**Background**

Schools, clubs and families want to try drone soccer without buying league equipment. Our brand sells online and needs a beginner's ball: a small four-rotor drone fixed inside an open cage that looks like a soccer ball. Players fly it through a hoop and into each other. Most returns of such toys come from parcels, crashes and worn motors.

**Goals**

- Fly for 6 minutes on a charge, from a 3.7 V supply, at about 18 W in the hover.
- Lift at least 1.3 times its own weight at full throttle and 3.7 V.
- Stay under control across a 30 m hall, on the 2.4 GHz band.
- Let a player change the battery by hand without opening the ball.
- Let an owner change a worn motor with household tools and no soldering.
- Stand upright on a flat floor for take-off.

**Constraints**

- Volume: 60,000 a year.
- Cost: at most 16 euros ex works, packed, for a shop price near 50 euros.
- Size: the 200 mm class, which allows 180 to 220 mm across everything. At most 20 mm of the ball may be cut off at the base.
- Mass: at most 115 g, ready to fly.
- Blows: meeting the goal at 2 m/s, taken as 22 N on the top of the ball, must not break the cage or leave it bent.
- The battery must not come loose in a crash or in the parcel.
- A rotor jammed against a net or another ball must not burn out its motor.
- Use: dry indoor halls, 5 to 35 °C.

**Design reasoning**

**What the ball has to lift and survive**

- At the 115 g limit the weight is 1.13 N. Lifting 1.3 times that takes 1.47 N, or 0.37 N a rotor.
- I budget 90 g for the crash loads. A 22 N blow then gives 22 / 0.09 = 244 m/s². A 5.6 g motor pulls on its seat with 1.4 N, and a 15 g battery with 3.7 N.
- 18 W at 3.7 V is about 5 A. Six minutes of that uses 0.5 Ah.

**Rotors that fit inside a sphere**

1. **Four rotors on an 85 mm square, with 66 mm propellers.** The tips reach 93.2 mm from the ball's axis, and the ribs' inner faces lie at 98.0 mm at that height, so 4.8 mm is left. Neighbouring discs clear each other by 19 mm. A 76 mm propeller on the same centres would reach 98.1 mm and leave no gap to the ribs.

2. **Brushed coreless motors, 8.5 x 20 mm, direct drive.** Four brushless motors need 24 power transistors; four brushed ones need four. The cost limit decides for brushed, and I accept the wear.
   - Each propeller should give 0.38 N at 25,500 rpm, so the four give 1.52 N.
   - The motor gives 0.8 mN·m an ampere, so 2.6 A makes the 2 mN·m needed.
   - That speed takes 2.14 V of back-EMF, 1.24 V in the motor's branch and 0.42 V in the shared supply path: 3.8 V in all. At 3.7 V the four give about 1.47 N.
   - Diagonal rotors turn the same way, so the reaction torques cancel.

3. **One 600 mAh lithium polymer cell.** It gives 0.6 Ah / 5 A = 7.2 minutes to empty. A 450 mAh cell would give 5.4 minutes. At 40C it can supply 24 A, above the 20 A of all four motors at their limit.

4. **A current limit for each motor.** A stalled motor on a full cell would draw 4.1 V / 0.515 ohm = 8 A, and its plug carries 5 A. The controller reads a 10 milliohm shunt under each transistor, limits the motor to 5 A, and stops all four when one takes over 4 A for 0.3 s.

**A soccer ball that leaves a mould**

5. **Truncated-icosahedron ribs, split at the equator.** Meridian ribs would crowd at the poles and spread at the equator; here a whole rib is about 40 mm long everywhere. With the middle of a rib at the pole, the equator is a mirror plane, so both halves share one lattice. Each draws along its pole without slides.

6. **PA6 ribs, 3.7 mm wide and 1.6 mm thick, but 3 mm at the upper pole.** Nylon bends far before it breaks, and thin ribs save mass. The price would be strength at the pole. Taken as a straight beam with rigidly held ends, a 1.6 mm top rib would see 22 x 40 / 8 = 110 N·mm on a section modulus of 1.46 mm³, counting its rounded edges, or 75 MPa. Conditioned nylon yields near 45 MPa.
   - The ends aren't truly rigid. If they turned freely, the top rib would see 22 x 40 / 4 = 220 N·mm. Each of the four ribs that branch from it takes a quarter of the blow, and held at its far end alone it would see 5.5 x 40 = 220 N·mm too.
   - These five ribs are therefore 3 mm thick: 220 / 5.29 = 42 MPa. They grow inward, so the ball keeps its size, and add about 1.4 g.

7. **A landing ring 105 mm across, 84 mm below the equator.** A full sphere would roll. Cutting off 16 mm removes the pole's rib and the four that branch from it. The ring sits where those four end, and joins eight rib ends there in pairs.

8. **Eight screws at the rim, not snaps.** Snaps could spring open when the rim is squeezed, and they wear when a motor is changed. Each 1.7 x 6 mm screw has 3.4 mm of full thread. Ten small pins align the halves, and two of them stop the upper cage from seating at a wrong turn.

**One frame for motors, board and battery**

9. **A single PA6 moulding.** A circuit board used as the frame would have to span the 120 mm motor diagonal instead of 40 mm, and would still need motor mounts. A separate battery box would add a mould and fasteners. The frame's level struts end in eight eyes that lie round posts in the lower rim and are clamped by the upper one. Side loads pass through the 3.4 mm posts, not the screws.

10. **Struts as upright blades.** Each motor has three level and two sloping struts. The level ones are 1.3 mm wide over most of their length, so they block little of the wash.

11. **Snap-in motors.** A sleeve with two ribs, 0.2 mm under the can's diameter, stops the motor from turning. A bar holds it from below, and two thin fingers hook 0.3 mm over its front edge.

12. **A low battery holder with a moulded latch.** The pack slides in through a cell of the cage until a tooth drops 2 mm in front of it; a fingertip lifts the tooth. In a crash the latch's leaf, 6 x 0.8 mm and 13 mm long, acts as a strut. With a modulus of 1,000 MPa it buckles near 15 N, against 3.7 N from the pack. A foam pad behind the pack takes up its length. The holder is 11.1 mm wide at the floor for a 10.2 mm pack, which leaves room for swelling.

13. **Leads with keyed plugs.** Twisted pairs run down the sloping struts behind small hooks and plug in under the board. A motor can therefore be changed without solder, and without lifting the dome.

**Making 60,000 a year**

- Frame: injection moulded PA6, with a stepped parting and one slide for the latch.
- Cages: injection moulded PA6, one cavity each. At 40 s a shot, 60,000 take about 670 hours. The upper is fed at the pole, the lower on the ring.
- Dome: injection moulded polycarbonate, white so that it spreads the lamps' light, with a slide for each ear.
- Propellers: injection moulded PA6, one mould for each hand.
- Board: four-layer FR4. Aerial: tinned copper wire, bent once. Foams: die cut.
- Bought: motors, battery, switch, plugs and sockets, service contacts and twelve equal screws.

**Putting it together**

1. Solder the switch, sockets and contacts to the board, and stick on the barometer's foam.
2. Thread each motor's plug through its sleeve and push the motor in from above.
3. Screw the board to the tray. Put the aerial in from below, because its slanted end would not pass down through the tray, and solder it.
4. Dress the leads, plug them in from below, snap on the dome and press on the propellers.
5. Lay the frame in the lower cage, add the upper cage and drive the eight screws crosswise.
6. Stick the pad on the pack, slide the pack in plug first, and connect it.

To change a motor, take out the battery and the eight rim screws, lift the copter out, pull the propeller, unplug and unhook the leads, spread the sleeve's two fingers and lift the motor out.

**Check against the brief**

- Size: met. 212.4 mm over the screw bosses and 184 mm high, within 180 to 220 mm, with 16 of the allowed 20 mm cut off the base.
- Stands upright: met, on the 105 mm ring, with the pack's middle only 4.6 mm off the axis.
- Mass: to be tested. The pieces add up to an estimated 102 g with leads, over my 90 g budget but under 115 g.
- Lift: to be tested. The estimate is 1.5 times the weight at 3.7 V, and 1.33 times at 3.5 V.
- Six minutes, 18 W in the hover: to be tested. Estimated 5.1 A at 3.7 V, 18.9 W, using 85% of the cell.
- 30 m control: to be tested. The aerial is 23 mm long, short of a 31 mm quarter wave, so the board must match it.
- 22 N blow: to be tested. The linear sum gives the five ribs at the pole 42 MPa, only 7% under the 45 MPa at which conditioned nylon yields. The eight 1.6 mm ribs beyond them are in doubt. At 2.75 N each they see 2.75 x 40 / 2 = 55 N·mm, or 38 MPa, if neither end turns, but 110 N·mm, or 75 MPa, if one end turns freely. A hard blow may still leave a set there, so they must become 3 mm thick too, for 110 / 5.29 = 21 MPa, and a 22 N press must show that the cage springs back.
- Battery retention: to be tested, in crashes and in the parcel. The latch's 15 N allows the pack 1,000 m/s², which the packing must keep to.
- Jammed rotor: to be tested. A stall at part throttle can stay under 4 A, with up to 6.4 W in the winding, so the controller must detect that too.
- Battery change by hand: to be tested. It is done through the cage's cells, but the latch lies about 70 mm inside, which small hands may not reach. If they can't, the latch needs a release nearer the cage.
- Motor change: to be tested. It needs a screwdriver and no soldering, but both fingers have to be spread at once, and they must survive that.
- Dry halls, 5 to 35 °C: to be tested at the cold end. There are no seals.
- Volume: met for the cages, at 670 hours a year for each mould. The frame's shots and the assembly still have to be timed.
- Cost: not costed. Parts, assembly and packing must be priced against the 16 euros. Brushed motors, the one-piece frame and slide-free cage moulds serve it.

Other weak spots: ribs pushed in by more than 4.8 mm beside a rotor touch its blades, so their give under a side blow has to be worked out. Fingers can pass through the cells and reach the blades, and the power switch lies between the rotors. The controller therefore keeps the motors off until the pilot arms them from the transmitter, and the box and manual must warn players to keep their hands out until the blades stand still. That leaves the hazard open: the buyer must say whether the cells need a finer mesh. A league that bans metal in the cage would object to the steel rim screws, a question still to be put to the buyer.

design.py (build123d, millimetres) builds the pieces and their assembly, and ends with product, the parts list, where each made piece names the folder of its shop programs. Its other words: bodies: what moves as one, the first standing still; joins: how the copies of a body hold; joints: a tree, each at 0 in the pose drawn; holds_by: the pair that keeps a setting, or hand, or load; stops: copies that meet at the end of a range; cables: drawn only; order: each copy with the way it comes from, and how far; show: about six seconds of the product at work; limbs: a latch, tab or flap that bends as part of its piece; yearly: how many are made in a year; spec: the ratings, loads, sizes and flows of such a product; drives: what moves each axis; balances: it walks, flies, swims or balances. Part 1 of 2:

FILE: design.py
"""Drone-soccer ball: a brushed quadcopter clamped between the two halves of a lattice sphere."""

import functools
import math

from build123d import *


# Heights are measured from the equator, where the two cages meet.
EQUATOR = 84  # above the floor
DRAFT = 1
SIDE_DRAFT = 0.6  # on the deep walls of the frame
PLAY = 0.2  # of slip fits and under catches: twice what a moulding strays

# Cages: a truncated icosahedron on a sphere, with the middle of a rib at the pole
BALL_R = 100
RIB_T, RIB_W, FOOT_W = 1.6, 3.7, 3.2  # the ribs that reach the rim taper to FOOT_W
CROWN_T, CROWN_FROM = 3, 82  # the upper cage's top rib and the four that branch from it take the blow: above this height the ribs are thicker, inward
CELL_FILLET = 2.5
RIB_ROUND = 0.6  # on the ribs' outer edges; the inner ones stay sharp, where the mould's halves meet
RIM_IN, RIM_OUT, SEAM = 100.2, 102, 0.2
UPPER_RIM, UPPER_BOSS = 2.8, 3.6
LOWER_RIM, LOWER_BOSS = 3.5, 4
BOSSES, BOSS_CIRCLE_R, BOSS_R, BOSS_BLEND = 8, 102.7, 3.5, 4
LUG_ANGLES = [a + half for half in (0, 180) for a in (19.5, 63, 117, 155)]
LUG_W, LUG_IN, LUG_PIN_R = 3.4, 97.8, 99.3
LUG_HOLE = 1.3
LUG_PIN_D, LUG_PIN_H = 1.1, 2.2
KEY_ANGLES, KEY_R, KEY_H = (77, 257), 100.6, 1.9  # two pins under the rim itself: a cage that is turned wrongly stands on them
RING_IN, RING_OUT, RING_H, RING_ROUND = 49.2, 52.5, 2.8, 0.5
RING_PAD_R, RING_PAD_FROM, RING_PAD_TO = 53.7, 35, 59  # takes the feet of two ribs
LOOP_IN, LOOP_W, LOOP_BLEND, LOOP_SLOT_AT, LOOP_SLOT = 44, 13.2, 1.5, 48.3, (4.6, 9.6)

PHI = (1 + math.sqrt(5)) / 2
NODES = {  # one quarter of a cage, from the pole down; J and K are where the ribs from F and I meet the rim
    "A": (0, 1, 3 * PHI), "B": (PHI, 2, 2 * PHI + 1), "C": (1, 2 + PHI, 2 * PHI), "D": (2, 2 * PHI + 1, PHI),
    "E": (1, 3 * PHI, 0), "F": (2 + PHI, 2 * PHI, 1), "G": (2 * PHI + 1, PHI, 2), "H": (2 * PHI, 1, 2 + PHI),
    "I": (3 * PHI, 0, 1), "J": (2 + PHI, 2 * PHI, 0), "K": (1, 0, 0),
}
CELLS = {  # corners, anticlockwise from outside; Bx is B mirrored to -x, By to -y
    "polar hexagon": "A Ay By Hy H B",
    "polar pentagon": "A B C Cx Bx",
    "shoulder hexagon": "B H G F D C",
    "side pentagon": "H Hy Gy I G",
    "end hexagon": "C D E Ex Dx Cx",
    "half pentagon": "D F J E",
    "half hexagon": "G I K J F",
}
BLUNT = {"end hexagon": ("D", 3.3), "side pentagon": ("G", 2.6)}  # an upright flat in the corners where one rib would overhang the next
FEET = (("E", "D", 3.6), ("J", "F", 3), ("K", "I", 3))  # node on the rim, node above it, width

# Screws: pan head, thread-forming, for plastics
SCREW_D, SCREW_L, SCREW_HEAD_D, SCREW_HEAD_H = 1.7, 6, 3.2, 1.4
PILOT, CLEARANCE, COUNTERBORE = 1.35, 2, 3.5
POST_D, EYE_D, EYE_H, NECK_W, NECK_IN = 3.4, 5.2, 2, 3.2, 98.6  # the frame's eyes lie round posts in the lower bosses
POST_UP = 1  # the posts enter the upper bosses, and give each screw two diameters of full thread

# Motors: coreless 8.5 x 20
MOTOR_PITCH = 85
MOTOR_R = MOTOR_PITCH / math.sqrt(2)
CAN_D, CAN_L, CAN_TOP, CAP_D, CAP_H = 8.5, 20, 3, 7.8, 1
CAP_TAB_D, CAP_TAB_T = 1.8, 0.3  # two tabs of the cap lie in notches of the can
SHAFT_D, SHAFT_OUT, NOSE_D, NOSE_H = 1, 5, 3, 0.5
CAN_BOTTOM = CAN_TOP - CAN_L

# Frame: an arm is drawn along +x, with the motor at MOTOR_R
DECK = -1  # top of the sleeves; the level struts rise from here to the equator
SEAT_D, SEAT_TOP = CAN_D, CAN_TOP + PLAY  # for the coreless 8.5 x 20 can, at the narrow end of the draft
SEAT_RIB_D, SEAT_GRIP = 1.6, 0.2  # two ribs spring the sleeve oval, which keeps the can from turning
SLEEVE_R, SLEEVE_BOTTOM = 5.45, -10.3
LEG_W, BAR_H = 4.4, 2.2
FINGER_W, FINGER_TOP, FINGER_BLEND, FINGER_BARB = 4, 5.8, 0.8, 0.3
FINGER_ROOT_T, FINGER_T = 0.85, 0.6  # thinner than the sleeve and tapered, to spring over the can at 1.8% strain
STRUT_W, STRUT_ROOT_W, STRUT_ROOT_L, STRUT_DEEP = 1.3, 1.8, 16.5, 5.4
SLOPE_TOP_R, SLOPE_FOOT_R, KNEE_R, KNEE_FILLET = 58.2, 23, 26, 5
SLOPE_W, SLOPE_DEEP, SLOPE_TOP_Y, SLOPE_FOOT_Y = 1.6, 7, 3.1, 6.6
RUNG_R, RUNG_W = 37.6, 1.7
HOOK_RS, HOOK_L, HOOK_GAP, HOOK_T, HOOK_H = (32.5, 45), 1.8, 1.8, 0.8, 2.8
TRAY_TOP, TRAY_BOTTOM, WALL = -30.3, -35.3, 1.3
TRAY_WAIST, TRAY_CHORD = 20, 21.3  # outer faces, on the axes and on the diagonals
LIP_R, LIP_T = 21.9, 1.1
PEG_D, PEG_END, PEG_Z = 2.2, 24, -33.3
PILLAR_PITCH, PILLAR_D = 19, 3.8

# Battery: a 102035 lithium polymer cell, with its protection board on the rear end and a sleeve over both
PACK_T, PACK_H, PACK_L, PACK_ROUND = 10.2, 20.2, 37.5, 1
PAD, PAD_CORNER, PAD_SQUEEZE = (8, 6, 3), 1, 1  # on the pack's rear end: it takes up the length, and pushes the pack out when the latch is lifted

# Battery holder, one with the frame
HOLDER_W, SIDE_WALL = 14, 1.1  # the drafted walls leave 11.1 at the floor, for a pack that has swollen by 9%
HOLDER_FRONT, HOLDER_BACK, HOLDER_BOTTOM = -12.3, 26.8, -63.7
HOLDER_FLOOR = HOLDER_BOTTOM + WALL
BACK_WALL_TOP, BACK_NOTCH = -54, (4.2, 2)
BACK_WALL_Y = 25.3  # its inner face, half way up
PACK_BACK = BACK_WALL_Y - PAD[2] + PAD_SQUEEZE
PACK_FRONT, PACK_TOP = PACK_BACK - PACK_L, HOLDER_FLOOR + PACK_H
WINDOWS = ((-9.5, 6.5), (16, 21))  # from and to, in the side walls and the floor's edges
SPINE_W = 5.2
LEAD_IN, LEAD_IN_ANGLE = 0.65, 30  # on the posts of the mouth
LEDGE_Z, LEDGE_GAP = PACK_TOP + 0.5, 6.4  # over the pack
NOSE_FRONT, NOSE_TOP, NOSE_BOTTOM, CHEEK_Z = -28.8, -33, LEDGE_Z, -36.5  # the nose ends 0.5 above the pack, for the pack to pass under it
LATCH_W, LATCH_T, LATCH_ROOT = 6, 0.8, NOSE_FRONT + 0.2 + WALL  # a leaf under the nose; a fingertip lifts it from below
LATCH_BITE, LATCH_RAMP, LATCH_LIP = 2, 5, 3  # its tooth drops square in front of the pack, and its lip lies on top
LATCH_LIFT, LATCH_STOP_W = 3, 0.7  # a rib in the nose stops it before it can take a set
TAIL_Z = -36  # where the side walls' upper edges end, at the back
STUD_D, STUD_PITCH, STUD_Y, STUD_TOP, STUD_BOTTOM = 3, 7.4, -29.5, -35, -38.8
STUD_HOLE, STUD_HOLE_L = 1, 2
SPIGOT_D, SPIGOT_Y, SPIGOT_END = 2.8, -10.4, -68.6

# Dome, from its rim
DOME_R, DOME_H, DOME_T = 21.5, 8.1, 1
DOME_SKIRT, DOME_CROWN_R, DOME_CROWN_DROP = 1.6, 15.5, 0.3
NOTCH_W, NOTCH_H = 19, 1.9
SLOT_L, SLOT_W = 6.6, 2.4
EAR_W, EAR_TIP_W, EAR_L, EAR_BARB = 4.7, 4, 5.8, 0.35

# Flight board
BOARD_Z, BOARD_T, BOARD_R, TAB_R, TAB_W = -29.6, 1, 20.1, 21.3, 18.4
SWITCH_Y, SWITCH_PITCH, SWITCH_HOLE, SWITCH_TRAVEL = 11, 2.5, 0.9, 2
SWITCH_BODY, SWITCH_LEVER = (8.5, 3.7, 3.5), (1.5, 1.5, 4)
CONTACT_PITCH, CONTACT_R, CONTACT_D, CONTACT_H = 4.2, 19.3, 2.4, 0.6
SOCKET_X, SOCKET_Y, SOCKET_PITCH = 14.6, 4.8, 2.2  # Hirose DF61
SOCKET_BODY, SOCKET_MOUTH, PLUG_NECK, PLUG_OUT = (5.3, 7, 2.3), (4.1, 5, 1.9), (3.6, 1.1), 1.4
POWER_Y, POWER_PITCH, POWER_HOLE, POWER_STANDOFF = 17.5, 2.4, 1.3, 1  # A30
POWER_BODY, POWER_MOUTH, POWER_PLUG_OUT = (6.6, 9, 3.8), (5.4, 4.5, 2.6), 8  # the plug stands 6 clear of the holder, for finger and thumb
PLUG_GRIP = 0.03  # the plugs' friction lock
BAROMETER_AT, FOAM, FOAM_CORNER = (0, -14), (7, 6, 3), 1
AERIAL_X, AERIAL_D, AERIAL_HOLE, AERIAL_DROP, AERIAL_LEG, AERIAL_LEAN, AERIAL_BEND = 16.8, 1, 1.2, 9, 12.7, 31, 2

# Leads: each point is a radius on the arm, then the offset inward and upward from the strut's upper face
LEAD_D, LEAD_TWIST, LEAD_BEND = 0.85, 12, 2.8  # 24 AWG, thin wall
POWER_LEAD_D, POWER_LOOP_R = 1.8, 9  # 20 AWG
LEAD_RUN = [(48.8, 1.8, -5.6)] + [(r, 1.7, -4.3) for r in (45, 41, 37, 33)]
LEAD_WRAP = [(30.5, 1.9, -6.8), (28.5, -0.8, -8.1), (26.8, -3.3, -5.2), (26, -2.7, -0.3), (25.5, -0.1, 1.2), (24.7, 2.8, -0.3), (23.9, 3.1, -3.9), (21.9, 3.1, -6.2)]
LEAD_SHORTCUT = [(29, 1.8, -4.5), (25.5, 2, -6), (22.5, 2.2, -6.4)]

# Propellers, from the underside of the hub: nylon, which fills the thin edges and keeps its pitch at speed
PROP_Z = 3.9
HUB_D, HUB_H, STEM_D, STEM_H = 4.6, 7.2, 3.6, 3
DIMPLE_D, DIMPLE_H = 1, 0.4  # holds the gate's scar
PROP_BORE, PROP_BORE_L = SHAFT_D - 0.08, 4.1  # across six flats, which the motor's 1 mm shaft crushes; it stops on the bore's floor
BLADE_Z, TRAILING_EDGE = 5, 0.3
BLADE = (  # radius, chord seen from above, rise from trailing to leading edge, thickness, camber
    (1.2, 3.4, 1.9, 1.4, 0.1), (5.5, 5.3, 2.3, 1.3, 0.25), (10, 6.9, 2.3, 1.15, 0.4), (15, 7.6, 2, 1.05, 0.45),
    (20, 7.4, 1.6, 0.95, 0.4), (25, 6.6, 1.2, 0.85, 0.3), (29, 5.3, 0.8, 0.8, 0.2), (33, 3.5, 0.5, 0.7, 0.1),
)
AEROFOIL = ((0.75, 0.68), (0.5, 0.93), (0.3, 1), (0.12, 0.85), (0.03, 0.48))  # from the trailing edge to the round nose: share of the chord behind the nose, share of the thickness
ROTORS = {  # place round the pole, hand (1 turns anticlockwise from above), angle of the blades as drawn
    "far right": (45, 1, 124), "far left": (135, -1, 55), "near left": (225, 1, 127), "near right": (315, -1, 53),
}

UP = (Align.CENTER, Align.CENTER, Align.MIN)
DOWN = (Align.CENTER, Align.CENTER, Align.MAX)
PILLARS = [(x * PILLAR_PITCH / 2, y * PILLAR_PITCH / 2) for x in (1, -1) for y in (1, -1)]
CONTACTS = [(k * CONTACT_PITCH, -math.sqrt(CONTACT_R**2 - (k * CONTACT_PITCH) ** 2)) for k in (-1.5, -0.5, 0.5, 1.5)]
SOCKETS = [(SOCKET_X, SOCKET_Y, 0), (-SOCKET_X, SOCKET_Y, 180), (-SOCKET_X, -SOCKET_Y, 180), (SOCKET_X, -SOCKET_Y, 0)]  # x, y and turn, in the order of the rotors
SOCKET_PLUS = Vector(0, SOCKET_PITCH / 2)  # contact 1, in the socket's own axes: the cell's plus, and the red or white lead
BOARD_TOP = BOARD_Z + BOARD_T
SLOPE = (DECK - TRAY_TOP) / (SLOPE_TOP_R - SLOPE_FOOT_R)


def lean(height, angle=SIDE_DRAFT):
    """How far a drafted wall leans over its height."""
    return abs(height) * math.tan(math.radians(angle))


def extrude_drafted(amount, angle=DRAFT, mode=Mode.ADD):
    """Extrudes the last level sketch up or down, with walls that lean in by the draft."""
    solids = []
    for prism in extrude(amount=amount, mode=Mode.PRIVATE).solids():
        box = prism.bounding_box()
        base = Plane((0, 0, box.min.Z if amount > 0 else box.max.Z), z_dir=(0, 0, amount))
        solids.append(prism.draft([f for f in prism.faces() if abs(f.normal_at().Z) < 0.5], base, angle))
    return add(solids, mode=mode)


def polar(radius, angle, z=0):
    return Vector(radius, 0, z).rotate(Axis.Z, angle)


def node(name):
    x, y, z = NODES[name[0]]
    return Vector(-x if "x" in name else x, -y if "y" in name else y, z).normalized()


def quarters(shape):
    """The shape and those of its mirror images in XZ and YZ that lie elsewhere."""
    shapes, box = [shape], shape.bounding_box()
    for plane, offset in ((Plane.YZ, box.center().X), (Plane.XZ, box.center().Y)):
        if abs(offset) > 1:
            shapes += [s.mirror(plane) for s in shapes]
    return shapes


def cell_walls(cell, trim=0):
    """The flanks of the ribs round a cell, as planes that face into it."""
    names, walls = CELLS[cell].split(), []
    corners = [node(n) for n in names]
    for a, b in zip(corners, corners[1:] + corners[:1]):
        if a.Z == b.Z == 0:
            walls.append(Plane.XY.offset(-2 * CELL_FILLET))
            continue
        inward = a.cross(b).normalized()
        p, q = (v * BALL_R + inward * ((RIB_W if v.Z else FOOT_W) / 2 - trim) for v in (a, b))
        walls.append(Plane(p, z_dir=(a + b).cross(q - p)))
    corner, distance = BLUNT.get(cell, ("", 0))
    for name in (n for n in names if n[0] == corner):
        across = node(name).cross(Vector(0, 0, 1)).normalized()
        across *= math.copysign(1, across.dot(sum(corners, Vector())))
        walls.append(Plane(across * (distance - trim), z_dir=across))
    return walls


def cell_axis(cell):
    return sum((node(n) for n in CELLS[cell].split()), Vector()).normalized()


def window(cell, trim=0):
    """The opening of one cell, with round corners."""
    axis = cell_axis(cell)
    with BuildPart() as opening:
        with BuildSketch(Plane(axis * 0.8 * BALL_R, z_dir=axis)):
            Rectangle(1.6 * BALL_R, 1.6 * BALL_R)
        extrude(amount=0.25 * BALL_R)
        for wall in cell_walls(cell, trim):
            split(bisect_by=wall, keep=Keep.TOP)
        fillet([e for e in opening.edges() if abs(e.tangent_at(0).dot(axis)) > 0.5], CELL_FILLET)
    return opening.part


@functools.cache
def windows():
    return [copy for cell in CELLS for copy in quarters(window(cell))]


@functools.cache
def lattice(crown=False):
    """The ribs of one half, with the pole up, from the lower of the two rims; with crown, they are thicker round the pole."""
    with BuildPart() as core:
        with Locations(Rot(0, 0, 45)):
            Sphere(BALL_R - RIB_T)
        if crown:
            split(bisect_by=Plane.XY.offset(CROWN_FROM), keep=Keep.BOTTOM)
            with Locations(Rot(0, 0, 45)):
                Sphere(BALL_R - CROWN_T)
    with BuildPart() as ribs:
        with Locations(Rot(0, 0, 45)):
            Sphere(BALL_R)
        add(core.part, mode=Mode.SUBTRACT)
        split(bisect_by=Plane.XY.offset(UPPER_RIM), keep=Keep.TOP)
        add(windows(), mode=Mode.SUBTRACT)
        flanks = [f for f in ribs.faces() if f.geom_type != GeomType.SPHERE]
        fillet({e for f in flanks for e in f.edges() if (e @ 0.5).length > BALL_R - 0.01 and (e @ 0.5).Z > UPPER_RIM + 0.01}, RIB_ROUND)
    return ribs.part


def rim(rim_h, boss_h, lug_angles):
    """What both halves have at the equator: band, bosses, lugs and the ribs' feet, with the pole up."""
    with BuildPart() as half:
        with BuildSketch() as outline:
            Circle(RIM_OUT)
            with PolarLocations(BOSS_CIRCLE_R, BOSSES):
                Circle(BOSS_R)
            fillet([v for v in outline.vertices() if math.hypot(v.X, v.Y) < RIM_OUT + 0.01], BOSS_BLEND)
        extrude_drafted(rim_h)
        fillet(half.edges().group_by(Axis.Z)[-1], 0.5)
        chamfer(half.edges().group_by(Axis.Z)[0], SEAM)
        with BuildSketch(Plane.XY.offset(rim_h - 1)):
            with PolarLocations(BOSS_CIRCLE_R, BOSSES):
                with Locations((-BOSS_R, 0)):
                    SlotCenterToCenter(2 * BOSS_R, 2 * BOSS_R - 0.3)
        extrude_drafted(boss_h - rim_h + 1)
        fillet(half.edges().group_by(Axis.Z)[-1], 0.3)
        Cone(RIM_IN + lean(boss_h, DRAFT), RIM_IN, boss_h, align=UP, mode=Mode.SUBTRACT)
        with BuildSketch(Plane.XY.offset(rim_h)):
            for angle in lug_angles:
                with Locations(Location(polar(LUG_IN, angle), (0, 0, angle))):
                    RectangleRounded(RIM_IN + 0.9 - LUG_IN, LUG_W, 0.7, align=(Align.MIN, Align.CENTER))
        extrude_drafted(-rim_h)
        for low, high, width in FEET:
            at = node(low) + (node(high) - node(low)) * (rim_h / BALL_R / node(high).Z)
            angle, top = math.degrees(math.atan2(at.Y, at.X)), boss_h if low == "K" else rim_h
            with BuildSketch(Plane(polar(BALL_R - RIB_T + 0.1, angle, top), x_dir=polar(1, angle), z_dir=(0, 0, 1))):
                Rectangle(RIB_T + 0.6, width, align=(Align.MIN, Align.CENTER))
            add(quarters(extrude_drafted(-top, mode=Mode.PRIVATE)))
    return half.part


def make_upper_cage():
    with BuildPart() as upper:
        add(rim(UPPER_RIM, UPPER_BOSS, LUG_ANGLES))
        with Locations((0, 0, UPPER_BOSS)), PolarLocations(BOSS_CIRCLE_R, BOSSES):
            Cylinder(COUNTERBORE / 2, SCREW_HEAD_H, align=DOWN, mode=Mode.SUBTRACT)
            Cylinder(CLEARANCE / 2, UPPER_BOSS, align=DOWN, mode=Mode.SUBTRACT)
        with PolarLocations(BOSS_CIRCLE_R, BOSSES):
            Cylinder((POST_D + PLAY) / 2, POST_UP, align=UP, mode=Mode.SUBTRACT)
        with Locations(*[polar(LUG_PIN_R, a) for a in LUG_ANGLES]):
            Cylinder(LUG_HOLE / 2, UPPER_RIM, align=UP, mode=Mode.SUBTRACT)
        with Locations(*[polar(KEY_R, a) for a in KEY_ANGLES]):
            Cylinder(LUG_HOLE / 2, KEY_H + PLAY, align=UP, mode=Mode.SUBTRACT)
        add(lattice(crown=True))
    return upper.part


def make_lower_cage():
    """Built with its pole up, as it lies in the mould."""
    lugs = [-a for a in LUG_ANGLES]
    with BuildPart() as ring:
        with BuildSketch(Plane.XY.offset(EQUATOR)) as plan:
            with BuildLine():
                pad = CenterArc((0, 0), RING_PAD_R, RING_PAD_FROM, RING_PAD_TO - RING_PAD_FROM)
                Polyline(pad @ 1, polar(RING_OUT - 1, RING_PAD_TO + 4), polar(RING_OUT - 1, RING_PAD_FROM - 4), pad @ 0)
            make_face()
            mirror(about=Plane.YZ)
            mirror(about=Plane.XZ)
            Circle(RING_OUT)
            Circle(RING_IN, mode=Mode.SUBTRACT)
            with PolarLocations(LOOP_IN, 4, 45):
                RectangleRounded(RING_IN + 2 - LOOP_IN, LOOP_W, 1.2, align=(Align.MIN, Align.CENTER))
            fillet([v for v in plan.vertices() if abs(math.hypot(v.X, v.Y) - RING_IN) < 0.01 and abs(v.Y) > 1], LOOP_BLEND)
        extrude_drafted(-RING_H)
        fillet([e for e in ring.edges().group_by(Axis.Z)[0] if math.hypot((e @ 0.5).X, (e @ 0.5).Y) < RING_IN + 0.5], RING_ROUND)
        with BuildSketch(Plane.XY.offset(EQUATOR - RING_H)):
            with PolarLocations(LOOP_SLOT_AT, 4, 45):
                RectangleRounded(*LOOP_SLOT, 0.5)
        extrude_drafted(RING_H, mode=Mode.SUBTRACT)
    with BuildPart() as ribs:
        add(lattice())
        with Locations((0, 0, LOWER_RIM)):
            Box(3 * BALL_R, 3 * BALL_R, EQUATOR - LOWER_RIM, align=UP, mode=Mode.INTERSECT)
    with BuildPart() as lower:
        add(rim(LOWER_RIM, LOWER_BOSS, lugs))
        with BuildSketch():  # pockets for the frame's eyes
            with PolarLocations(BOSS_CIRCLE_R, BOSSES):
                Circle((EYE_D + PLAY) / 2)
                Rectangle(BOSS_CIRCLE_R - LUG_IN, NECK_W + 2 * PLAY, align=(Align.MAX, Align.CENTER))
        extrude(amount=EYE_H, mode=Mode.SUBTRACT)
        with PolarLocations(BOSS_CIRCLE_R, BOSSES):
            with Locations((0, 0, 0.3 - POST_UP)):
                Cone(POST_D / 2 - 0.3, POST_D / 2, 0.3, align=DOWN)
                Cylinder(POST_D / 2, EYE_H + POST_UP, align=UP)
            Cylinder(PILOT / 2, 2 * LOWER_BOSS, mode=Mode.SUBTRACT)
        with Locations(*[polar(LUG_PIN_R, a) for a in lugs]):
            Cylinder(LUG_PIN_D / 2, LUG_PIN_H, align=DOWN)
        with Locations(*[polar(KEY_R, -a) for a in KEY_ANGLES]):
            Cylinder(LUG_PIN_D / 2, KEY_H, align=DOWN)
        chamfer(lower.edges().filter_by_position(Axis.Z, -LUG_PIN_H - 0.01, 0.01 - KEY_H), 0.3)
        add([ribs.part, ring.part])
    return lower.part


def slope_at(r, side=1):
    """The middle of a sloping strut's upper face."""
    share = (SLOPE_TOP_R - r) / (SLOPE_TOP_R - SLOPE_FOOT_R)
    return Vector(r, side * (SLOPE_TOP_Y + share * (SLOPE_FOOT_Y - SLOPE_TOP_Y)), DECK + share * (TRAY_TOP - DECK))


def across_slope(r, side):
    """An upright plane across a sloping strut: x toward the arm's +y, y up."""
    return Plane(slope_at(r, side), x_dir=(0, 1, 0), z_dir=(1, 0, 0))


def level_strut(tip):
    """A blade from the sleeve to the rim, deepest and thickest at the sleeve."""
    root = Vector(MOTOR_R, 0, 0)
    way, length = (tip - root).normalized(), (tip - root).length
    top = Plane(root + Vector(0, 0, DECK), x_dir=way, z_dir=(0, 0, 1))
    with BuildPart() as strut:
        with BuildSketch(top) as plan:
            Rectangle(length, STRUT_W, align=(Align.MIN, Align.CENTER))
            Rectangle(STRUT_ROOT_L, STRUT_ROOT_W, align=(Align.MIN, Align.CENTER))
        extrude_drafted(-STRUT_DEEP, SIDE_DRAFT)
        extrude(plan.sketch, amount=-DECK)
        with BuildSketch(Plane(top.origin, x_dir=way, z_dir=way.cross(Vector(0, 0, 1)))):
            shallow = -EYE_H - DECK
            Polygon((0, 0), (0, -STRUT_DEEP), (SLEEVE_R, -STRUT_DEEP), (length - 4, shallow), (length, shallow), (length, -DECK), (length - 4, -DECK),
                    (STRUT_ROOT_L, 0), align=None)
        extrude(amount=STRUT_ROOT_W, both=True, mode=Mode.INTERSECT)
    return strut.part


def seat_room(middle):
    """The room for a motor. Its middle, over the bar, widens upward; its sides, under the barbs, widen downward."""
    narrow = SEAT_D / 2
    depth = SEAT_TOP - CAN_BOTTOM
    wide = narrow + lean(depth)
    with BuildPart() as room:
        with Locations((MOTOR_R, 0, CAN_BOTTOM)):
            Cone(*((narrow, wide) if middle else (wide, narrow)), depth, align=UP, rotation=(0, 0, 90 if middle else 0))
        if middle:
            with Locations((MOTOR_R, 0, CAN_BOTTOM)), PolarLocations((CAN_D - SEAT_GRIP + SEAT_RIB_D) / 2, 2):
                Cylinder(SEAT_RIB_D / 2, DECK - 1 - CAN_BOTTOM, align=UP, mode=Mode.SUBTRACT)
        with BuildSketch(Plane.YZ):
            with Locations((0, SEAT_TOP)):
                Trapezoid(CAN_D - 2 * FINGER_BARB - 0.6, depth, 87, rotation=180, align=(Align.CENTER, Align.MIN))
        extrude(amount=2 * MOTOR_R, mode=Mode.INTERSECT if middle else Mode.SUBTRACT)
    return room.part


def arm():
    """One motor's sleeve with its five struts."""
    foot = CAN_BOTTOM - BAR_H
    with BuildPart() as sleeve:
        with BuildSketch(Plane.XZ):
            Polygon((0, DECK), (0, foot), (SLEEVE_R - lean(foot - DECK), foot), (SLEEVE_R, DECK), align=None)
        revolve(axis=Axis.Z)
        with BuildSketch(Plane.YZ) as sides:  # leaves two legs and the bar under the can
            leg = LEG_W / 2
            Polygon((leg, SLEEVE_BOTTOM), (leg - lean(foot - SLEEVE_BOTTOM, DRAFT), foot), (2 * SLEEVE_R, foot), (2 * SLEEVE_R, SLEEVE_BOTTOM), align=None)
            fillet(sides.vertices().group_by(Axis.Y)[-1].sort_by(Axis.X)[0], 1.5)
            mirror(about=Plane.YZ)
        extrude(amount=2 * SLEEVE_R, both=True, mode=Mode.SUBTRACT)
    with BuildPart() as fingers:
        seat, hook = SEAT_D / 2, CAN_D / 2 - FINGER_BARB
        with BuildSketch(Plane.XZ):
            Polygon((seat - 0.1, DECK), (seat + FINGER_ROOT_T, DECK), (seat + FINGER_T, SEAT_TOP), (seat + FINGER_T - 0.05, FINGER_TOP), (seat, FINGER_TOP),
                    (hook, SEAT_TOP + 0.6), (hook, SEAT_TOP), (seat - 0.1, SEAT_TOP), align=None)
        revolve(axis=Axis.Z)
        with BuildSketch(Plane.XZ) as blade:
            with Locations((0, DECK)):
                Trapezoid(FINGER_W, FINGER_TOP - DECK - 0.1, 87, align=(Align.CENTER, Align.MIN))
                Rectangle(2 * FINGER_W, 1, align=(Align.CENTER, Align.MAX))
            fillet(blade.vertices().group_by(Axis.Y)[-1], 1.2)
            fillet([v for v in blade.vertices().group_by(Axis.Y)[1] if abs(v.X) < FINGER_W - 0.1], FINGER_BLEND)
        extrude(amount=2 * SLEEVE_R, both=True, mode=Mode.INTERSECT)
    with BuildPart() as whole:
        with Locations((MOTOR_R, 0)):
            add([sleeve.part, fingers.part])
        add([level_strut(polar(RIM_IN + 0.3, a)) for a in (-45, 0, 45)])
        with BuildPart() as slopes:
            for side in (1, -1):
                with BuildSketch(across_slope(SLOPE_TOP_R, side)):
                    Trapezoid(SLOPE_W, SLOPE_DEEP, 90 - SIDE_DRAFT, rotation=180, align=(Align.CENTER, Align.MIN))
                run = slope_at(SLOPE_FOOT_R, side) - slope_at(SLOPE_TOP_R, side)
                extrude(amount=run.length, dir=run.normalized())
            split(bisect_by=Plane.XY.offset(TRAY_BOTTOM), keep=Keep.TOP)
            fillet(slopes.edges().group_by(Axis.Z)[0].group_by(Axis.X)[-1], KNEE_FILLET)
        with BuildSketch(Plane.XZ):
            near, far = (slope_at(RUNG_R + way * RUNG_W / 2) for way in (-1, 1))
            Polygon((near.X, near.Z), (near.X, near.Z - 1), (far.X, near.Z - 1), (far.X, far.Z), align=None)
        extrude(amount=slope_at(RUNG_R).Y, both=True)
        for r in HOOK_RS:  # hold the leads against the strut
            with BuildSketch(across_slope(r, -1)):
                inside, low = SLOPE_W / 2 + HOOK_GAP, -SLOPE_DEEP
                Polygon((0, low), (inside + HOOK_T, low), (inside + HOOK_T - 0.05, low + HOOK_H), (inside + 0.05, low + HOOK_H),
                        (inside, low + 1), (0, low + 1), align=None)
            run = slope_at(r + HOOK_L, -1) - slope_at(r, -1)
            extrude(amount=run.length, dir=run.normalized())
        add([seat_room(middle=True), seat_room(middle=False)], mode=Mode.SUBTRACT)
    return whole.part


def holder_room():
    """The inside of the battery holder, open at the top and the mouth."""
    with BuildPart() as room:
        with BuildSketch(Plane.XY.offset(TRAY_TOP)):
            with Locations((0, HOLDER_FRONT)):
                Rectangle(HOLDER_W - 2 * SIDE_WALL, HOLDER_BACK - HOLDER_FRONT, align=(Align.CENTER, Align.MIN))
        extrude_drafted(HOLDER_FLOOR - TRAY_TOP, SIDE_DRAFT)
    return room.part


def channel():
    """The gap between the side walls, over the nose."""
    with BuildPart() as gap:
        with BuildSketch(Plane.XY.offset(TRAY_TOP)):
            with Locations((0, NOSE_FRONT)):
                Rectangle(HOLDER_W - 2 * SIDE_WALL, HOLDER_FRONT - NOSE_FRONT + 1, align=(Align.CENTER, Align.MIN))
        extrude_drafted(NOSE_TOP - TRAY_TOP, SIDE_DRAFT)
    return gap.part


def holder_window(start, end, inner, top):
    """An opening that rises from under the floor through both side walls."""
    with BuildPart() as opening:
        with BuildSketch(Plane.XY.offset(HOLDER_BOTTOM)):
            with Locations((inner, start)):
                RectangleRounded(HOLDER_W / 2, end - start, 1, align=Align.MIN)
        extrude_drafted(top - HOLDER_BOTTOM, SIDE_DRAFT)
        mirror(about=Plane.YZ)
    return opening.part


def nose_roof(y):
    """The height of the nose's underside, which rises toward the back."""
    return NOSE_TOP - WALL + lean(y - LATCH_ROOT)


def nose_room():
    """The hollow of the nose, open below."""
    with BuildPart() as room:
        with BuildSketch(Plane.XY.offset(NOSE_BOTTOM)):
            with Locations((0, LATCH_ROOT)):
                Rectangle(HOLDER_W - 2 * SIDE_WALL - 0.2, HOLDER_FRONT - NOSE_FRONT, align=(Align.CENTER, Align.MIN))
        extrude_drafted(NOSE_TOP - NOSE_BOTTOM, SIDE_DRAFT)
        split(bisect_by=Plane((0, LATCH_ROOT, nose_roof(LATCH_ROOT)), z_dir=(0, -lean(1), 1)), keep=Keep.BOTTOM)
    return room.part


def latch_top(y):
    """The height of the latch's upper face, which falls toward its tip."""
    return NOSE_BOTTOM + LATCH_T - lean(y - LATCH_ROOT)


def latch():
    """The pack lifts it by the ramp on its way in. In a crash the leaf stands as a strut, and the lip keeps it from folding under."""
    root, ramp, tip = LATCH_ROOT - 0.3, PACK_FRONT - LATCH_RAMP, PACK_FRONT + LATCH_LIP
    edge, lip = PACK_TOP - LATCH_BITE, PACK_TOP + PLAY
    with BuildPart() as leaf:
        with BuildSketch(Plane.YZ) as side:
            Polygon((root, NOSE_BOTTOM), (LATCH_ROOT, NOSE_BOTTOM), (ramp, latch_top(ramp) - LATCH_T), (PACK_FRONT - 1, edge), (PACK_FRONT - 0.25, edge),
                    (PACK_FRONT, PACK_TOP - PACK_ROUND), (PACK_FRONT, lip), (tip, lip + 0.2), (tip, latch_top(tip)),
                    (LATCH_ROOT + 0.6, latch_top(LATCH_ROOT + 0.6)), (root, latch_top(root) + 0.9), align=None)
            fillet(side.vertices().group_by(Axis.Y)[0].sort_by(Axis.X)[-1], 0.3)
        extrude(amount=LATCH_W / 2, both=True)
    return leaf.part


def latch_stop():
    """A rib along the nose's underside, drafted toward the back."""
    with BuildPart() as rib:
        low, top = latch_top(HOLDER_FRONT) + LATCH_LIFT, NOSE_TOP - WALL / 2
        for y in (HOLDER_FRONT, LATCH_ROOT - 0.3):
            grown = lean(y - HOLDER_FRONT)
            with BuildSketch(Plane.XZ.offset(-y)):
                with Locations((0, top)):
                    Rectangle(LATCH_STOP_W + 2 * grown, top - low + grown, align=(Align.CENTER, Align.MAX))
        loft(ruled=True)
    return rib.part


def holder():
    half, ledge = HOLDER_W / 2, (HOLDER_W - LEDGE_GAP - SIDE_WALL) / 2
    with BuildPart() as box:
        with BuildSketch(Plane.XY.offset(TRAY_TOP)):
            with Locations((0, NOSE_FRONT)):
                Rectangle(HOLDER_W, HOLDER_BACK - NOSE_FRONT, align=(Align.CENTER, Align.MIN))
        extrude_drafted(HOLDER_BOTTOM - TRAY_TOP, SIDE_DRAFT)
        mouth = HOLDER_FRONT + lean(CHEEK_Z - TRAY_TOP), HOLDER_FRONT + lean(HOLDER_BOTTOM - TRAY_TOP)
        with BuildSketch(Plane.YZ) as side:
            Polygon((NOSE_FRONT + 0.1, NOSE_TOP), (NOSE_FRONT + 0.2, NOSE_BOTTOM), (NOSE_FRONT + 2, NOSE_BOTTOM), (mouth[0], CHEEK_Z), (mouth[1], HOLDER_BOTTOM),
                    (HOLDER_BACK, HOLDER_BOTTOM), (HOLDER_BACK, TAIL_Z), (LIP_R, TRAY_TOP), (-LIP_R, TRAY_TOP), (-LIP_R - 0.1, NOSE_TOP), align=None)
            fillet(side.vertices().sort_by(Axis.X)[0], 1.2)
        extrude(amount=HOLDER_W, both=True, mode=Mode.INTERSECT)
        add([nose_room(), holder_room()], mode=Mode.SUBTRACT)
        add([latch(), latch_stop()])
        with BuildSketch(Plane.XY.offset(HOLDER_BOTTOM)):  # lead-in of the mouth; it runs out in the floor's edge
            post, slant = half - SIDE_WALL - lean(HOLDER_BOTTOM - TRAY_TOP), math.tan(math.radians(LEAD_IN_ANGLE))
            Polygon((post - 4, mouth[1] - 1), (post + LEAD_IN + slant, mouth[1] - 1), (post, mouth[1] + LEAD_IN / slant), align=None)
            mirror(about=Plane.YZ)
        extrude_drafted(LEDGE_Z - HOLDER_BOTTOM, SIDE_DRAFT, mode=Mode.SUBTRACT)
        with BuildSketch(Plane.YZ):  # back wall
            back = [(HOLDER_BACK - lean(z - TRAY_TOP), z) for z in (HOLDER_FLOOR, BACK_WALL_TOP)]
            Polygon((BACK_WALL_Y - 0.1, HOLDER_FLOOR), *back, (BACK_WALL_Y + 0.1, BACK_WALL_TOP), align=None)
        extrude(amount=half - SIDE_WALL, both=True)
        with BuildSketch(Plane.XZ.offset(-HOLDER_BACK)):
            with Locations((-half + SIDE_WALL + 0.4, BACK_WALL_TOP)):
                Trapezoid(*BACK_NOTCH, 73, rotation=180, align=(Align.MAX, Align.MIN))
        extrude(amount=2 * WALL, mode=Mode.SUBTRACT)
        for start, end in WINDOWS:
            add(holder_window(start, end, SPINE_W / 2, LEDGE_Z), mode=Mode.SUBTRACT)
            with BuildSketch(Plane.XY.offset(LEDGE_Z)):
                with Locations(*[(x * (LEDGE_GAP + ledge) / 2, (start + end) / 2) for x in (1, -1)]):
                    Rectangle(ledge, end - start - 1.6)
            extrude_drafted(WALL)
        with BuildSketch(Plane.XY.offset(STUD_TOP)):
            with GridLocations(STUD_PITCH, 0, 2, 1), Locations((0, STUD_Y)):
                Circle(STUD_D / 2)
                Rectangle(STUD_D, NOSE_FRONT - STUD_Y + 0.7, align=(Align.CENTER, Align.MIN))
        extrude_drafted(STUD_BOTTOM - STUD_TOP)
        with Locations((0, STUD_Y, STUD_TOP)), GridLocations(STUD_PITCH, 0, 2, 1):
            Cylinder(STUD_HOLE / 2, STUD_HOLE_L, align=DOWN, mode=Mode.SUBTRACT)
        with Locations((0, SPIGOT_Y, HOLDER_BOTTOM)):
            Cone(SPIGOT_D / 2 - 0.1, SPIGOT_D / 2, HOLDER_BOTTOM - SPIGOT_END, align=DOWN)
    return box.part


def bowl():
    """The room over the sloping struts and the tray: a four-sided funnel."""
    with BuildPart() as funnel:
        for r in (SLOPE_FOOT_R, SLOPE_TOP_R):
            with BuildSketch(Plane.XY.offset(slope_at(r).Z)):
                Rectangle(2 * r, 2 * r, rotation=45)
        loft(ruled=True)
    return funnel.part


def tray():
    """Four hollow walls sweep from strut to strut; the dome sits on their lip."""
    knee, foot = slope_at(KNEE_R), slope_at(SLOPE_FOOT_R)
    between = [(knee.X, -knee.Y), (foot.X + 0.3, 0.6 - foot.Y), (TRAY_CHORD, 1.8 - foot.Y), (TRAY_CHORD, foot.Y - 1.8), (foot.X + 0.3, foot.Y - 0.6), (knee.X, knee.Y)]
    with BuildPart() as dish:
        with BuildSketch(Plane.XY.offset(knee.Z)):
            with BuildLine():
                for turn in range(45, 360, 90):
                    root = Polyline(*[Vector(p).rotate(Axis.Z, turn) for p in between])
                    ThreePointArc(root @ 1, polar(TRAY_WAIST, turn + 45), (root @ 0).rotate(Axis.Z, 90))
            make_face()
        extrude_drafted(TRAY_BOTTOM - knee.Z)
        with BuildSketch(Plane.XY.offset(TRAY_BOTTOM)):  # the walls' ends rise with the struts
            Rectangle(2 * foot.X, 2 * foot.X, rotation=45)
        extrude(amount=knee.Z - TRAY_BOTTOM, taper=-55, mode=Mode.INTERSECT)
        add(bowl(), mode=Mode.SUBTRACT)
        with BuildSketch(Plane.XY.offset(TRAY_TOP)):
            Circle(LIP_R)
            with GridLocations(2 * LIP_R + 3, 0, 2, 1):  # gaps for the dome's ears
                Rectangle(2 * (LIP_R - TRAY_WAIST) + 3.6, EAR_W + 1.5, mode=Mode.SUBTRACT)
        extrude(amount=-LIP_T)
        with BuildSketch(Plane.XY.offset(TRAY_BOTTOM)):
            Rectangle(2 * (TRAY_WAIST - WALL) + 0.1, 2 * (TRAY_WAIST - WALL) + 0.1)
            Rectangle(2 * (TRAY_CHORD - WALL), 2 * (TRAY_CHORD - WALL), rotation=45, mode=Mode.INTERSECT)
        extrude_drafted(TRAY_TOP - TRAY_BOTTOM, mode=Mode.SUBTRACT)
        with BuildSketch(Plane.XY.offset(TRAY_TOP)):  # ribs and pillars for the board
            with GridLocations(0, PILLAR_PITCH, 1, 2):
                Rectangle(2 * (TRAY_WAIST - WALL) + 0.6, WALL)
        extrude_drafted(TRAY_BOTTOM - TRAY_TOP + 1)
        with Locations(*[(x, y, TRAY_TOP) for x, y in PILLARS]):
            Cylinder(PILLAR_D / 2, BOARD_Z - TRAY_TOP, align=UP)
            Cone(PILLAR_D / 2 - 0.1, PILLAR_D / 2, TRAY_TOP - TRAY_BOTTOM, align=DOWN)
            Cylinder(PILOT / 2, 2 * SCREW_L, mode=Mode.SUBTRACT)
        Box(HOLDER_W - SIDE_WALL, 4 * LIP_R, 2 * EQUATOR, mode=Mode.SUBTRACT)
        with BuildSketch(Plane.YZ.offset(TRAY_WAIST - 0.6)):
            with Locations((0, PEG_Z)):
                Circle(PEG_D / 2)
        peg = extrude(amount=PEG_END - TRAY_WAIST + 0.6)
        mirror(peg, about=Plane.YZ)
        fillet([e for e in dish.edges() if abs(e.center().X) > PEG_END - 0.01], 0.4)
        with Locations((0, 0, PEG_Z)), GridLocations(TRAY_WAIST + DOME_R, 0, 2, 1):  # square undersides, which the dome's barbs ride over
            Box(DOME_R - TRAY_WAIST + 0.8, PEG_D + 0.04, PEG_D / 2 + 0.01, align=DOWN)
    return dish.part


def make_frame():
    with BuildPart() as frame:
        add([tray(), holder()])
        add(channel(), mode=Mode.SUBTRACT)
        with PolarLocations(0, 4, 45):
            add(arm())
        with Locations((0, 0, -EYE_H)), PolarLocations(BOSS_CIRCLE_R, BOSSES):  # eyes
            Cylinder(EYE_D / 2, EYE_H, align=UP)
            Box(BOSS_CIRCLE_R - NECK_IN, NECK_W, EYE_H, align=(Align.MAX, Align.CENTER, Align.MIN))
            Cylinder((POST_D + PLAY) / 2, EYE_H, align=UP, mode=Mode.SUBTRACT)
    return frame.part


def dome_body(inset):
    """The dome as a solid, or with inset its inside; the skirt runs down to the tips of the ears."""
    r, top = DOME_R - inset, DOME_H - inset
    skirt, crown = (r - lean(DOME_SKIRT, DRAFT), DOME_SKIRT), (DOME_CROWN_R, top - DOME_CROWN_DROP)
    with BuildPart() as body:
        with BuildSketch(Plane.XZ):
            with BuildLine():
                Polyline((0, top), (0, -EAR_L), (r + lean(EAR_L, DRAFT), -EAR_L), skirt)
                cap = TangentArc((0, top), crown, tangent=(1, 0))
                Spline(crown, skirt, tangents=(cap % 1, (lean(1, DRAFT), -1)), tangent_scalars=(1.2, 1.2))
            make_face()
        revolve(axis=Axis.Z)
    return body.part


def dome_notch():
    """Where the board's tab shows."""
    with BuildPart() as notch:
        with BuildSketch():
            with Locations((0, -DOME_R)):
                Rectangle(NOTCH_W, 8)
        extrude_drafted(NOTCH_H, 3)
    return notch.part


def make_dome():
    peg = PEG_Z - TRAY_TOP
    with BuildPart() as dome:
        add(dome_body(0))
        add(dome_body(DOME_T), mode=Mode.SUBTRACT)
        with BuildSketch(Plane.YZ):  # each ear is two prongs that snap round a peg of the tray; the barbs slope at 45 degrees, so some 15 N pull the dome off
            with Locations((0, -EAR_L)):
                Rectangle(3 * DOME_R, EAR_L, align=(Align.CENTER, Align.MIN))
            gap, throat = (PEG_D + PLAY) / 2, PEG_D / 2 - EAR_BARB
            barb = peg - gap - EAR_BARB
            for side in (1, -1):
                prong = [(gap, 0), (gap, barb + gap - throat), (throat, barb), (throat, barb - 0.25), (gap + 0.1, -EAR_L), (EAR_TIP_W / 2, -EAR_L), (EAR_W / 2, 0)]
                Polygon(*[(side * y, z) for y, z in prong][::side], align=None, mode=Mode.SUBTRACT)
        extrude(amount=2 * DOME_R, both=True, mode=Mode.SUBTRACT)
        add(dome_notch(), mode=Mode.SUBTRACT)
        with BuildSketch(Plane.XY.offset(DOME_H)):
            with Locations((0, SWITCH_Y)):
                RectangleRounded(SLOT_L, SLOT_W, 0.9)
        extrude(amount=-2 * DOME_T, mode=Mode.SUBTRACT)
    return dome.part


def camber_point(row, hand, behind):
    """On a blade's camber line, this share of the chord behind the leading edge."""
    r, chord, rise, _, camber = row
    return Vector(r, hand * (0.5 - behind) * chord, BLADE_Z + (0.5 - behind) * rise + 4 * behind * (1 - behind) * camber)


def aerofoil(row, hand):
    """One curve from the trailing edge over the back, round the nose and along the face."""
    stations = [(1, TRAILING_EDGE)] + [(behind, share * row[3]) for behind, share in AEROFOIL]
    stations = [(behind, thick, -1) for behind, thick in stations] + [(0, 0, 0)] + [(behind, thick, 1) for behind, thick in stations[::-1]]
    points = [camber_point(row, hand, behind) - Vector(0, 0, side * thick / 2) for behind, thick, side in stations]
    curve = Edge.make_spline(points, parameters=[side * math.sqrt(behind) for behind, _, side in stations])
    return Face(Wire([curve, Edge.make_line(points[-1], points[0])]))


def propeller(hand):
    with BuildPart() as blade:
        loft([aerofoil(row, hand) for row in BLADE])
    with BuildPart() as prop:
        with BuildSketch(Plane.XZ) as hub:
            Polygon((0, 0), (STEM_D / 2 - 0.05, 0), (STEM_D / 2, STEM_H - 0.4), (HUB_D / 2 - 0.03, STEM_H + 0.2), (HUB_D / 2, BLADE_Z),
                    (HUB_D / 2 - 0.03, HUB_H), (0, HUB_H), align=None)
            fillet(hub.vertices().group_by(Axis.Y)[-1].sort_by(Axis.X)[-1], 0.8)
        revolve(axis=Axis.Z)
        with PolarLocations(0, 2):
            add(blade)
        with BuildSketch():
            RegularPolygon(PROP_BORE / 2, 6, major_radius=False)
        extrude(amount=PROP_BORE_L, mode=Mode.SUBTRACT)
        Cone(SHAFT_D / 2 + 0.3, SHAFT_D / 2 - 0.1, 0.4, align=UP, mode=Mode.SUBTRACT)
        with Locations((0, 0, HUB_H)):
            Cone(DIMPLE_D / 2 - 0.05, DIMPLE_D / 2, DIMPLE_H, align=DOWN, mode=Mode.SUBTRACT)
    return prop.part


def make_anticlockwise_propeller():
    return propeller(1)


def make_clockwise_propeller():
    with BuildPart() as prop:
        mirror(propeller(1), about=Plane.XZ)
    return prop.part


def board_holes():
    """x, y and diameter of each hole that takes a screw or a pin."""
    return ([(x, y, CLEARANCE) for x, y in PILLARS] + [(k * SWITCH_PITCH, SWITCH_Y, SWITCH_HOLE) for k in (-1, 0, 1)]
            + [(k * POWER_PITCH / 2, POWER_Y, POWER_HOLE) for k in (1, -1)] + [(AERIAL_X, 0, AERIAL_HOLE)])


def make_flight_board():
    with BuildPart() as board:
        with BuildSketch() as outline:
            Circle(TAB_R)
            Rectangle(TAB_W, 2 * TAB_R, align=(Align.CENTER, Align.MAX), mode=Mode.INTERSECT)
            Circle(BOARD_R)
            fillet([v for v in outline.vertices() if abs(abs(v.X) - TAB_W / 2) < 0.01 and math.hypot(v.X, v.Y) < BOARD_R + 0.01], 1)
            for x, y, d in board_holes():
                with Locations((x, y)):
                    Circle(d / 2, mode=Mode.SUBTRACT)
        extrude(amount=BOARD_T)
    return board.part


def make_barometer_foam():
    with BuildPart() as foam:
        with BuildSketch():
            RectangleRounded(FOAM[0], FOAM[1], FOAM_CORNER)
        extrude(amount=FOAM[2])
    return foam.part


def make_battery_pad():
    with BuildPart() as pad:
        with BuildSketch():
            RectangleRounded(PAD[0], PAD[1], PAD_CORNER)
        extrude(amount=PAD[2])
    return pad.part


def make_aerial():
    """From the board's upper face downward."""
    with BuildPart() as aerial:
        with BuildLine(Plane.XZ) as path:
            drop = Line((0, 0), (0, -AERIAL_DROP))
            bend = JernArc((0, -AERIAL_DROP), (0, -1), AERIAL_BEND, AERIAL_LEAN)
            PolarLine(bend @ 1, AERIAL_LEG, AERIAL_LEAN - 90)
        with BuildSketch():
            Circle(AERIAL_D / 2)
        sweep(path=path.line)
    return aerial.part


def cap_tabs(across):
    """Two round tabs on the seam between can and cap, so far across their outer faces."""
    with BuildPart() as tabs:
        with BuildSketch(Plane.XZ.offset(CAP_D / 2 - CAP_TAB_T)):
            with Locations((0, CAP_H + 0.2 - CAN_L)):
                Circle(CAP_TAB_D / 2)
        extrude(amount=CAP_TAB_T + (across - CAP_D) / 2)
        mirror(about=Plane.XZ)
    return tabs.part


def make_motor_can():
    """The front face lies on z = 0."""
    with BuildPart() as can:
        Cylinder(CAN_D / 2, CAN_L - CAP_H, align=DOWN)
        fillet(can.edges().group_by(Axis.Z)[-1], 0.25)
        chamfer(can.edges().group_by(Axis.Z)[0], 0.3)  # rolled in over the cap, it leads into the sleeve
        Cylinder(NOSE_D / 2, NOSE_H, align=UP)
        with PolarLocations(CAN_D * 0.3, 3, 90):
            Hole(0.35, 0.6)
        with Locations((0, 0, NOSE_H)):
            Hole(SHAFT_D / 2 + 0.03, CAN_L - 1.5)
        add(cap_tabs(CAN_D), mode=Mode.SUBTRACT)
    return can.part


def make_motor_cap():
    with BuildPart() as cap:
        with Locations((0, 0, -CAN_L)):
            Cylinder(CAP_D / 2, CAP_H, align=UP)
        chamfer(cap.edges().group_by(Axis.Z)[0], 0.2)
        add(cap_tabs(CAP_D + 0.04))
    return cap.part


def make_motor_shaft():
    with BuildPart() as shaft:
        with Locations((0, 0, SHAFT_OUT)):
            Cylinder(SHAFT_D / 2, SHAFT_OUT + CAN_L - 2.05, align=DOWN)
        chamfer(shaft.edges().group_by(Axis.Z)[-1], 0.1)
    return shaft.part

def make_screw():
    tip = 0.8 * SCREW_D
    with BuildPart() as screw:
        with BuildSketch(Plane.XZ) as half:
            Polygon((0, -SCREW_L), (0.15, -SCREW_L), (SCREW_D / 2, tip - SCREW_L), (SCREW_D / 2, 0), (SCREW_HEAD_D / 2, 0),
                    (SCREW_HEAD_D / 2, SCREW_HEAD_H), (0, SCREW_HEAD_H), align=None)
            fillet(half.vertices().group_by(Axis.Y)[-1].sort_by(Axis.X)[-1], 0.6)
        revolve(axis=Axis.Z)
        for plane in (Plane.XZ, Plane.YZ):  # cross recess
            with BuildSketch(plane):
                Polygon((-0.95, SCREW_HEAD_H), (-0.3, 0.5), (0.3, 0.5), (0.95, SCREW_HEAD_H), align=None)
            extrude(amount=0.2, both=True, mode=Mode.SUBTRACT)
    return screw.part


def make_switch_body():
    length, width, height = SWITCH_BODY
    with BuildPart() as body:
        Box(length - 0.4, width - 0.4, height, align=UP)
        with Locations((0, 0, height)):
            Box(length, width, height - 0.8, align=DOWN)
            Box(SWITCH_LEVER[0] + SWITCH_TRAVEL, SWITCH_LEVER[1] + 0.2, 1, align=DOWN, mode=Mode.SUBTRACT)
        with GridLocations(SWITCH_PITCH, 0, 3, 1):
            Box(0.6, 0.4, 2.4, align=DOWN)
    return body.part


def make_switch_lever():
    with BuildPart() as lever:
        with Locations((-SWITCH_TRAVEL / 2, 0, SWITCH_BODY[2] - 0.95)):
            Box(SWITCH_LEVER[0], SWITCH_LEVER[1], SWITCH_LEVER[2] + 0.95, align=UP)
    return lever.part


def make_service_contact():
    with BuildPart() as contact:
        Cylinder(CONTACT_D / 2, CONTACT_H, align=DOWN)
        fillet(contact.edges().group_by(Axis.Z)[0], CONTACT_H - 0.1)
    return contact.part


def make_motor_socket():
    """Soldered flat under the board, whose underside is z = 0. Only its wall at -x has a gap for the plug's neck, so the plug fits one way."""
    with BuildPart() as socket:
        Box(*SOCKET_BODY, align=DOWN)
        with Locations((0, 0, -SOCKET_BODY[2])):
            Box(*SOCKET_MOUTH, align=UP, mode=Mode.SUBTRACT)
            Box(SOCKET_BODY[0], PLUG_NECK[0] + 0.1, PLUG_NECK[1] + 0.05, align=(Align.MAX, Align.CENTER, Align.MIN), mode=Mode.SUBTRACT)
        with Locations((SOCKET_BODY[0] / 2, 0)), Locations(SOCKET_PLUS, -SOCKET_PLUS):
            Box(0.6, 0.5, 0.2, align=(Align.MIN, Align.CENTER, Align.MAX))  # solder tails
    return socket.part


def make_motor_plug():
    """It is pressed in from below, and a fingernail lifts it by its neck, where the leads leave."""
    with BuildPart() as plug:
        with Locations((0, 0, -SOCKET_BODY[2])):
            Box(SOCKET_MOUTH[0], SOCKET_MOUTH[1] + PLUG_GRIP, SOCKET_MOUTH[2], align=UP)
            Box(SOCKET_BODY[0] / 2 + PLUG_OUT, *PLUG_NECK, align=(Align.MAX, Align.CENTER, Align.MIN))
    return plug.part


def power_section(width, height):
    """Two chamfered corners key the battery plug."""
    with BuildSketch() as section:
        Rectangle(width, height)
        chamfer(section.vertices().group_by(Axis.Y)[0], height / 4)
    return section.sketch


POWER_FACE = Plane((0, POWER_BODY[1] - 1.5, -POWER_STANDOFF - POWER_BODY[2] / 2), x_dir=(1, 0, 0), z_dir=(0, -1, 0))


def make_battery_socket():
    """Lies under the board with its mouth toward +y; its pins stand on y = 0."""
    with BuildPart() as socket:
        extrude(POWER_FACE * power_section(POWER_BODY[0], POWER_BODY[2]), POWER_BODY[1])
        extrude(POWER_FACE * power_section(POWER_MOUTH[0], POWER_MOUTH[2]), POWER_MOUTH[1], mode=Mode.SUBTRACT)
        Box(POWER_BODY[0], 3, POWER_STANDOFF, align=DOWN)
        with GridLocations(POWER_PITCH, 0, 2, 1):
            Cylinder(0.5, 1.8, align=UP)
    return socket.part


def make_battery_plug():
    with BuildPart() as plug:
        extrude(POWER_FACE * power_section(POWER_MOUTH[0] + PLUG_GRIP, POWER_MOUTH[2]), POWER_MOUTH[1])
        extrude(POWER_FACE * power_section(POWER_BODY[0], POWER_BODY[2]), -POWER_PLUG_OUT)
    return plug.part


def make_battery():
    with BuildPart() as pack:
        Box(PACK_T, PACK_L, PACK_H, align=UP)
        fillet(pack.edges(), PACK_ROUND)
    return pack.part


def at_height(z, x=0, y=0, turn=0):
    return Location((x, y, EQUATOR + z), (0, 0, turn))


def on_motor(rotor, z, turn=0):
    place = polar(MOTOR_R, ROTORS[rotor][0])
    return at_height(z, place.X, place.Y, turn)


def motor_leads(rotor, socket):
    """A twisted pair from the motor's cap, through the hooks, round the strut's foot and up into its plug."""
    angle, hand, _ = ROTORS[rotor]
    route = [Vector(MOTOR_R - 0.6, -3.1, CAN_BOTTOM), Vector(MOTOR_R - 4.5, -3.5, CAN_BOTTOM - 1.2), Vector(MOTOR_R - 8, -2.6, CAN_BOTTOM + 1)]
    route += [slope_at(r, -1) + Vector(0, y, z) for r, y, z in LEAD_RUN + (LEAD_SHORTCUT if rotor == "far left" else LEAD_WRAP)]
    route = [p.rotate(Axis.Z, angle) for p in route]
    x, y, turn = socket
    outward, plus = polar(1, turn), SOCKET_PLUS.rotate(Axis.Z, turn)
    plug = Vector(x, y, BOARD_Z) - outward * (SOCKET_BODY[0] / 2 + PLUG_OUT) + Vector(0, 0, PLUG_NECK[1] / 2 - SOCKET_BODY[2])
    rise = plug - outward * LEAD_BEND - Vector(0, 0, LEAD_BEND)
    route += [plug + outward - Vector(0, 0, 2 * LEAD_BEND + 1)]
    ends = Vector(-1, -0.3, -1).rotate(Axis.Z, angle), (route[-1] - route[-2]).normalized() - outward
    path = Edge.make_spline(route, tangents=[way.normalized() for way in ends], scale=False)
    steps, across, frames = round(8 * path.length / LEAD_TWIST), polar(1, angle), []
    for k in range(steps + 1):
        way = path.tangent_at(k / steps)
        across = (across - way * across.dot(way)).normalized()
        frames.append((path.position_at(k / steps), way, across))
    twist = 360 * round(path.length / LEAD_TWIST) + math.degrees(math.atan2(across.cross(plus).dot(way), across.dot(plus)))  # ends with the first lead on the side of plus
    lift, pair = Vector(0, 0, EQUATOR), ([], [])
    for lead, side in zip(pair, (1, -1)):
        for k, (at, way, across) in enumerate(frames):
            across = across.rotate(Axis((0, 0, 0), way), twist * k / steps) * side
            lead.append(["frame", at + lift + across * LEAD_D / 2, way + way.cross(across) * math.pi * LEAD_D / LEAD_TWIST])
        lead += [["frame", rise + lift + plus * side, Vector(0, 0, 1)], ["frame", plug + lift + plus * side, outward]]
    colours = ("white", "black") if hand > 0 else ("red", "blue")
    return [{"d": LEAD_D, "finish": f"{colour} plastic", "through": lead} for colour, lead in zip(colours, pair)]


def battery_lead(colour, x):
    """Out of the pack's rear end, over the back wall and round into the plug. Lead and plug are longer than the holder, so the plug is through before the pack goes in."""
    high, y = EQUATOR + POWER_FACE.origin.Z + BOARD_Z, POWER_Y + POWER_FACE.origin.Y + POWER_PLUG_OUT
    low = high - 2 * POWER_LOOP_R
    through = [([x, PACK_BACK, low], [0, 1, 0]), ([x, y, low], [0, 1, 0]), ([x, y + POWER_LOOP_R, low + POWER_LOOP_R], [0, 0, 1]), ([x, y, high], [0, -1, 0])]
    return {"d": POWER_LEAD_D, "finish": f"{colour} plastic", "through": [["frame", *p] for p in through]}


if __name__ == "__main__":
    screw, can, cap, shaft = make_screw(), make_motor_can(), make_motor_cap(), make_motor_shaft()
    anticlockwise, clockwise = make_anticlockwise_propeller(), make_clockwise_propeller()
    socket, plug, contact = make_motor_socket(), make_motor_plug(), make_service_contact()
    assembly = Compound(children=[
        at_height(0) * make_frame(),  # Frame-1
        Location((0, 0, EQUATOR), (180, 0, 0)) * make_lower_cage(),  # Lower cage-1
        at_height(0) * make_upper_cage(),  # Upper cage-1
        *[at_height(UPPER_BOSS - SCREW_HEAD_H) * place * screw for place in PolarLocations(BOSS_CIRCLE_R, BOSSES)],  # Rim screw
        *[on_motor(r, CAN_TOP, ROTORS[r][0]) * can for r in ROTORS],  # Motor can
        *[on_motor(r, CAN_TOP) * shaft for r in ROTORS],  # Motor shaft
        *[on_motor(r, CAN_TOP, ROTORS[r][0]) * cap for r in ROTORS if ROTORS[r][1] > 0],  # White motor cap
        *[on_motor(r, CAN_TOP, ROTORS[r][0]) * cap for r in ROTORS if ROTORS[r][1] < 0],  # Black motor cap
        *[on_motor(r, PROP_Z, turn) * anticlockwise for r, (_, hand, turn) in ROTORS.items() if hand > 0],  # Anticlockwise propeller
        *[on_motor(r, PROP_Z, turn) * clockwise for r, (_, hand, turn) in ROTORS.items() if hand < 0],  # Clockwise propeller
        at_height(BOARD_Z) * make_flight_board(),  # Flight board-1
        *[at_height(BOARD_TOP, x, y) * screw for x, y in PILLARS],  # Board screw
        at_height(BOARD_TOP, 0, SWITCH_Y) * make_switch_body(),  # Switch body-1
        at_height(BOARD_TOP, 0, SWITCH_Y) * make_switch_lever(),  # Switch lever-1
        *[at_height(BOARD_Z, x, y) * contact for x, y in CONTACTS],  # Service contact
        *[at_height(BOARD_Z, *place) * socket for place in SOCKETS],  # Motor socket
        *[at_height(BOARD_Z, *place) * plug for place in SOCKETS],  # Motor plug
        at_height(BOARD_Z, 0, POWER_Y) * make_battery_socket(),  # Battery socket-1
        at_height(BOARD_Z, 0, POWER_Y) * make_battery_plug(),  # Battery plug-1
        at_height(BOARD_TOP, AERIAL_X) * make_aerial(),  # Aerial-1
        at_height(BOARD_TOP, *BAROMETER_AT) * make_barometer_foam(),  # Barometer foam-1
        at_height(TRAY_TOP) * make_dome(),  # Dome-1
        at_height(HOLDER_FLOOR + PACK_ROUND + PAD[1] / 2, 0, PACK_BACK) * Rot(-90, 0, 0) * make_battery_pad(),  # Battery pad-1
        at_height(HOLDER_FLOOR, 0, PACK_BACK - PACK_L / 2) * make_battery(),  # Battery-1
    ])

RED = "#ee1c25 plastic"
MOTOR = "brushed coreless motor 8520 with plastic rear cap, 3.7 V, 3 A, 44000 rpm unloaded, 0.4 ohm, 24 AWG leads, shaft 1"
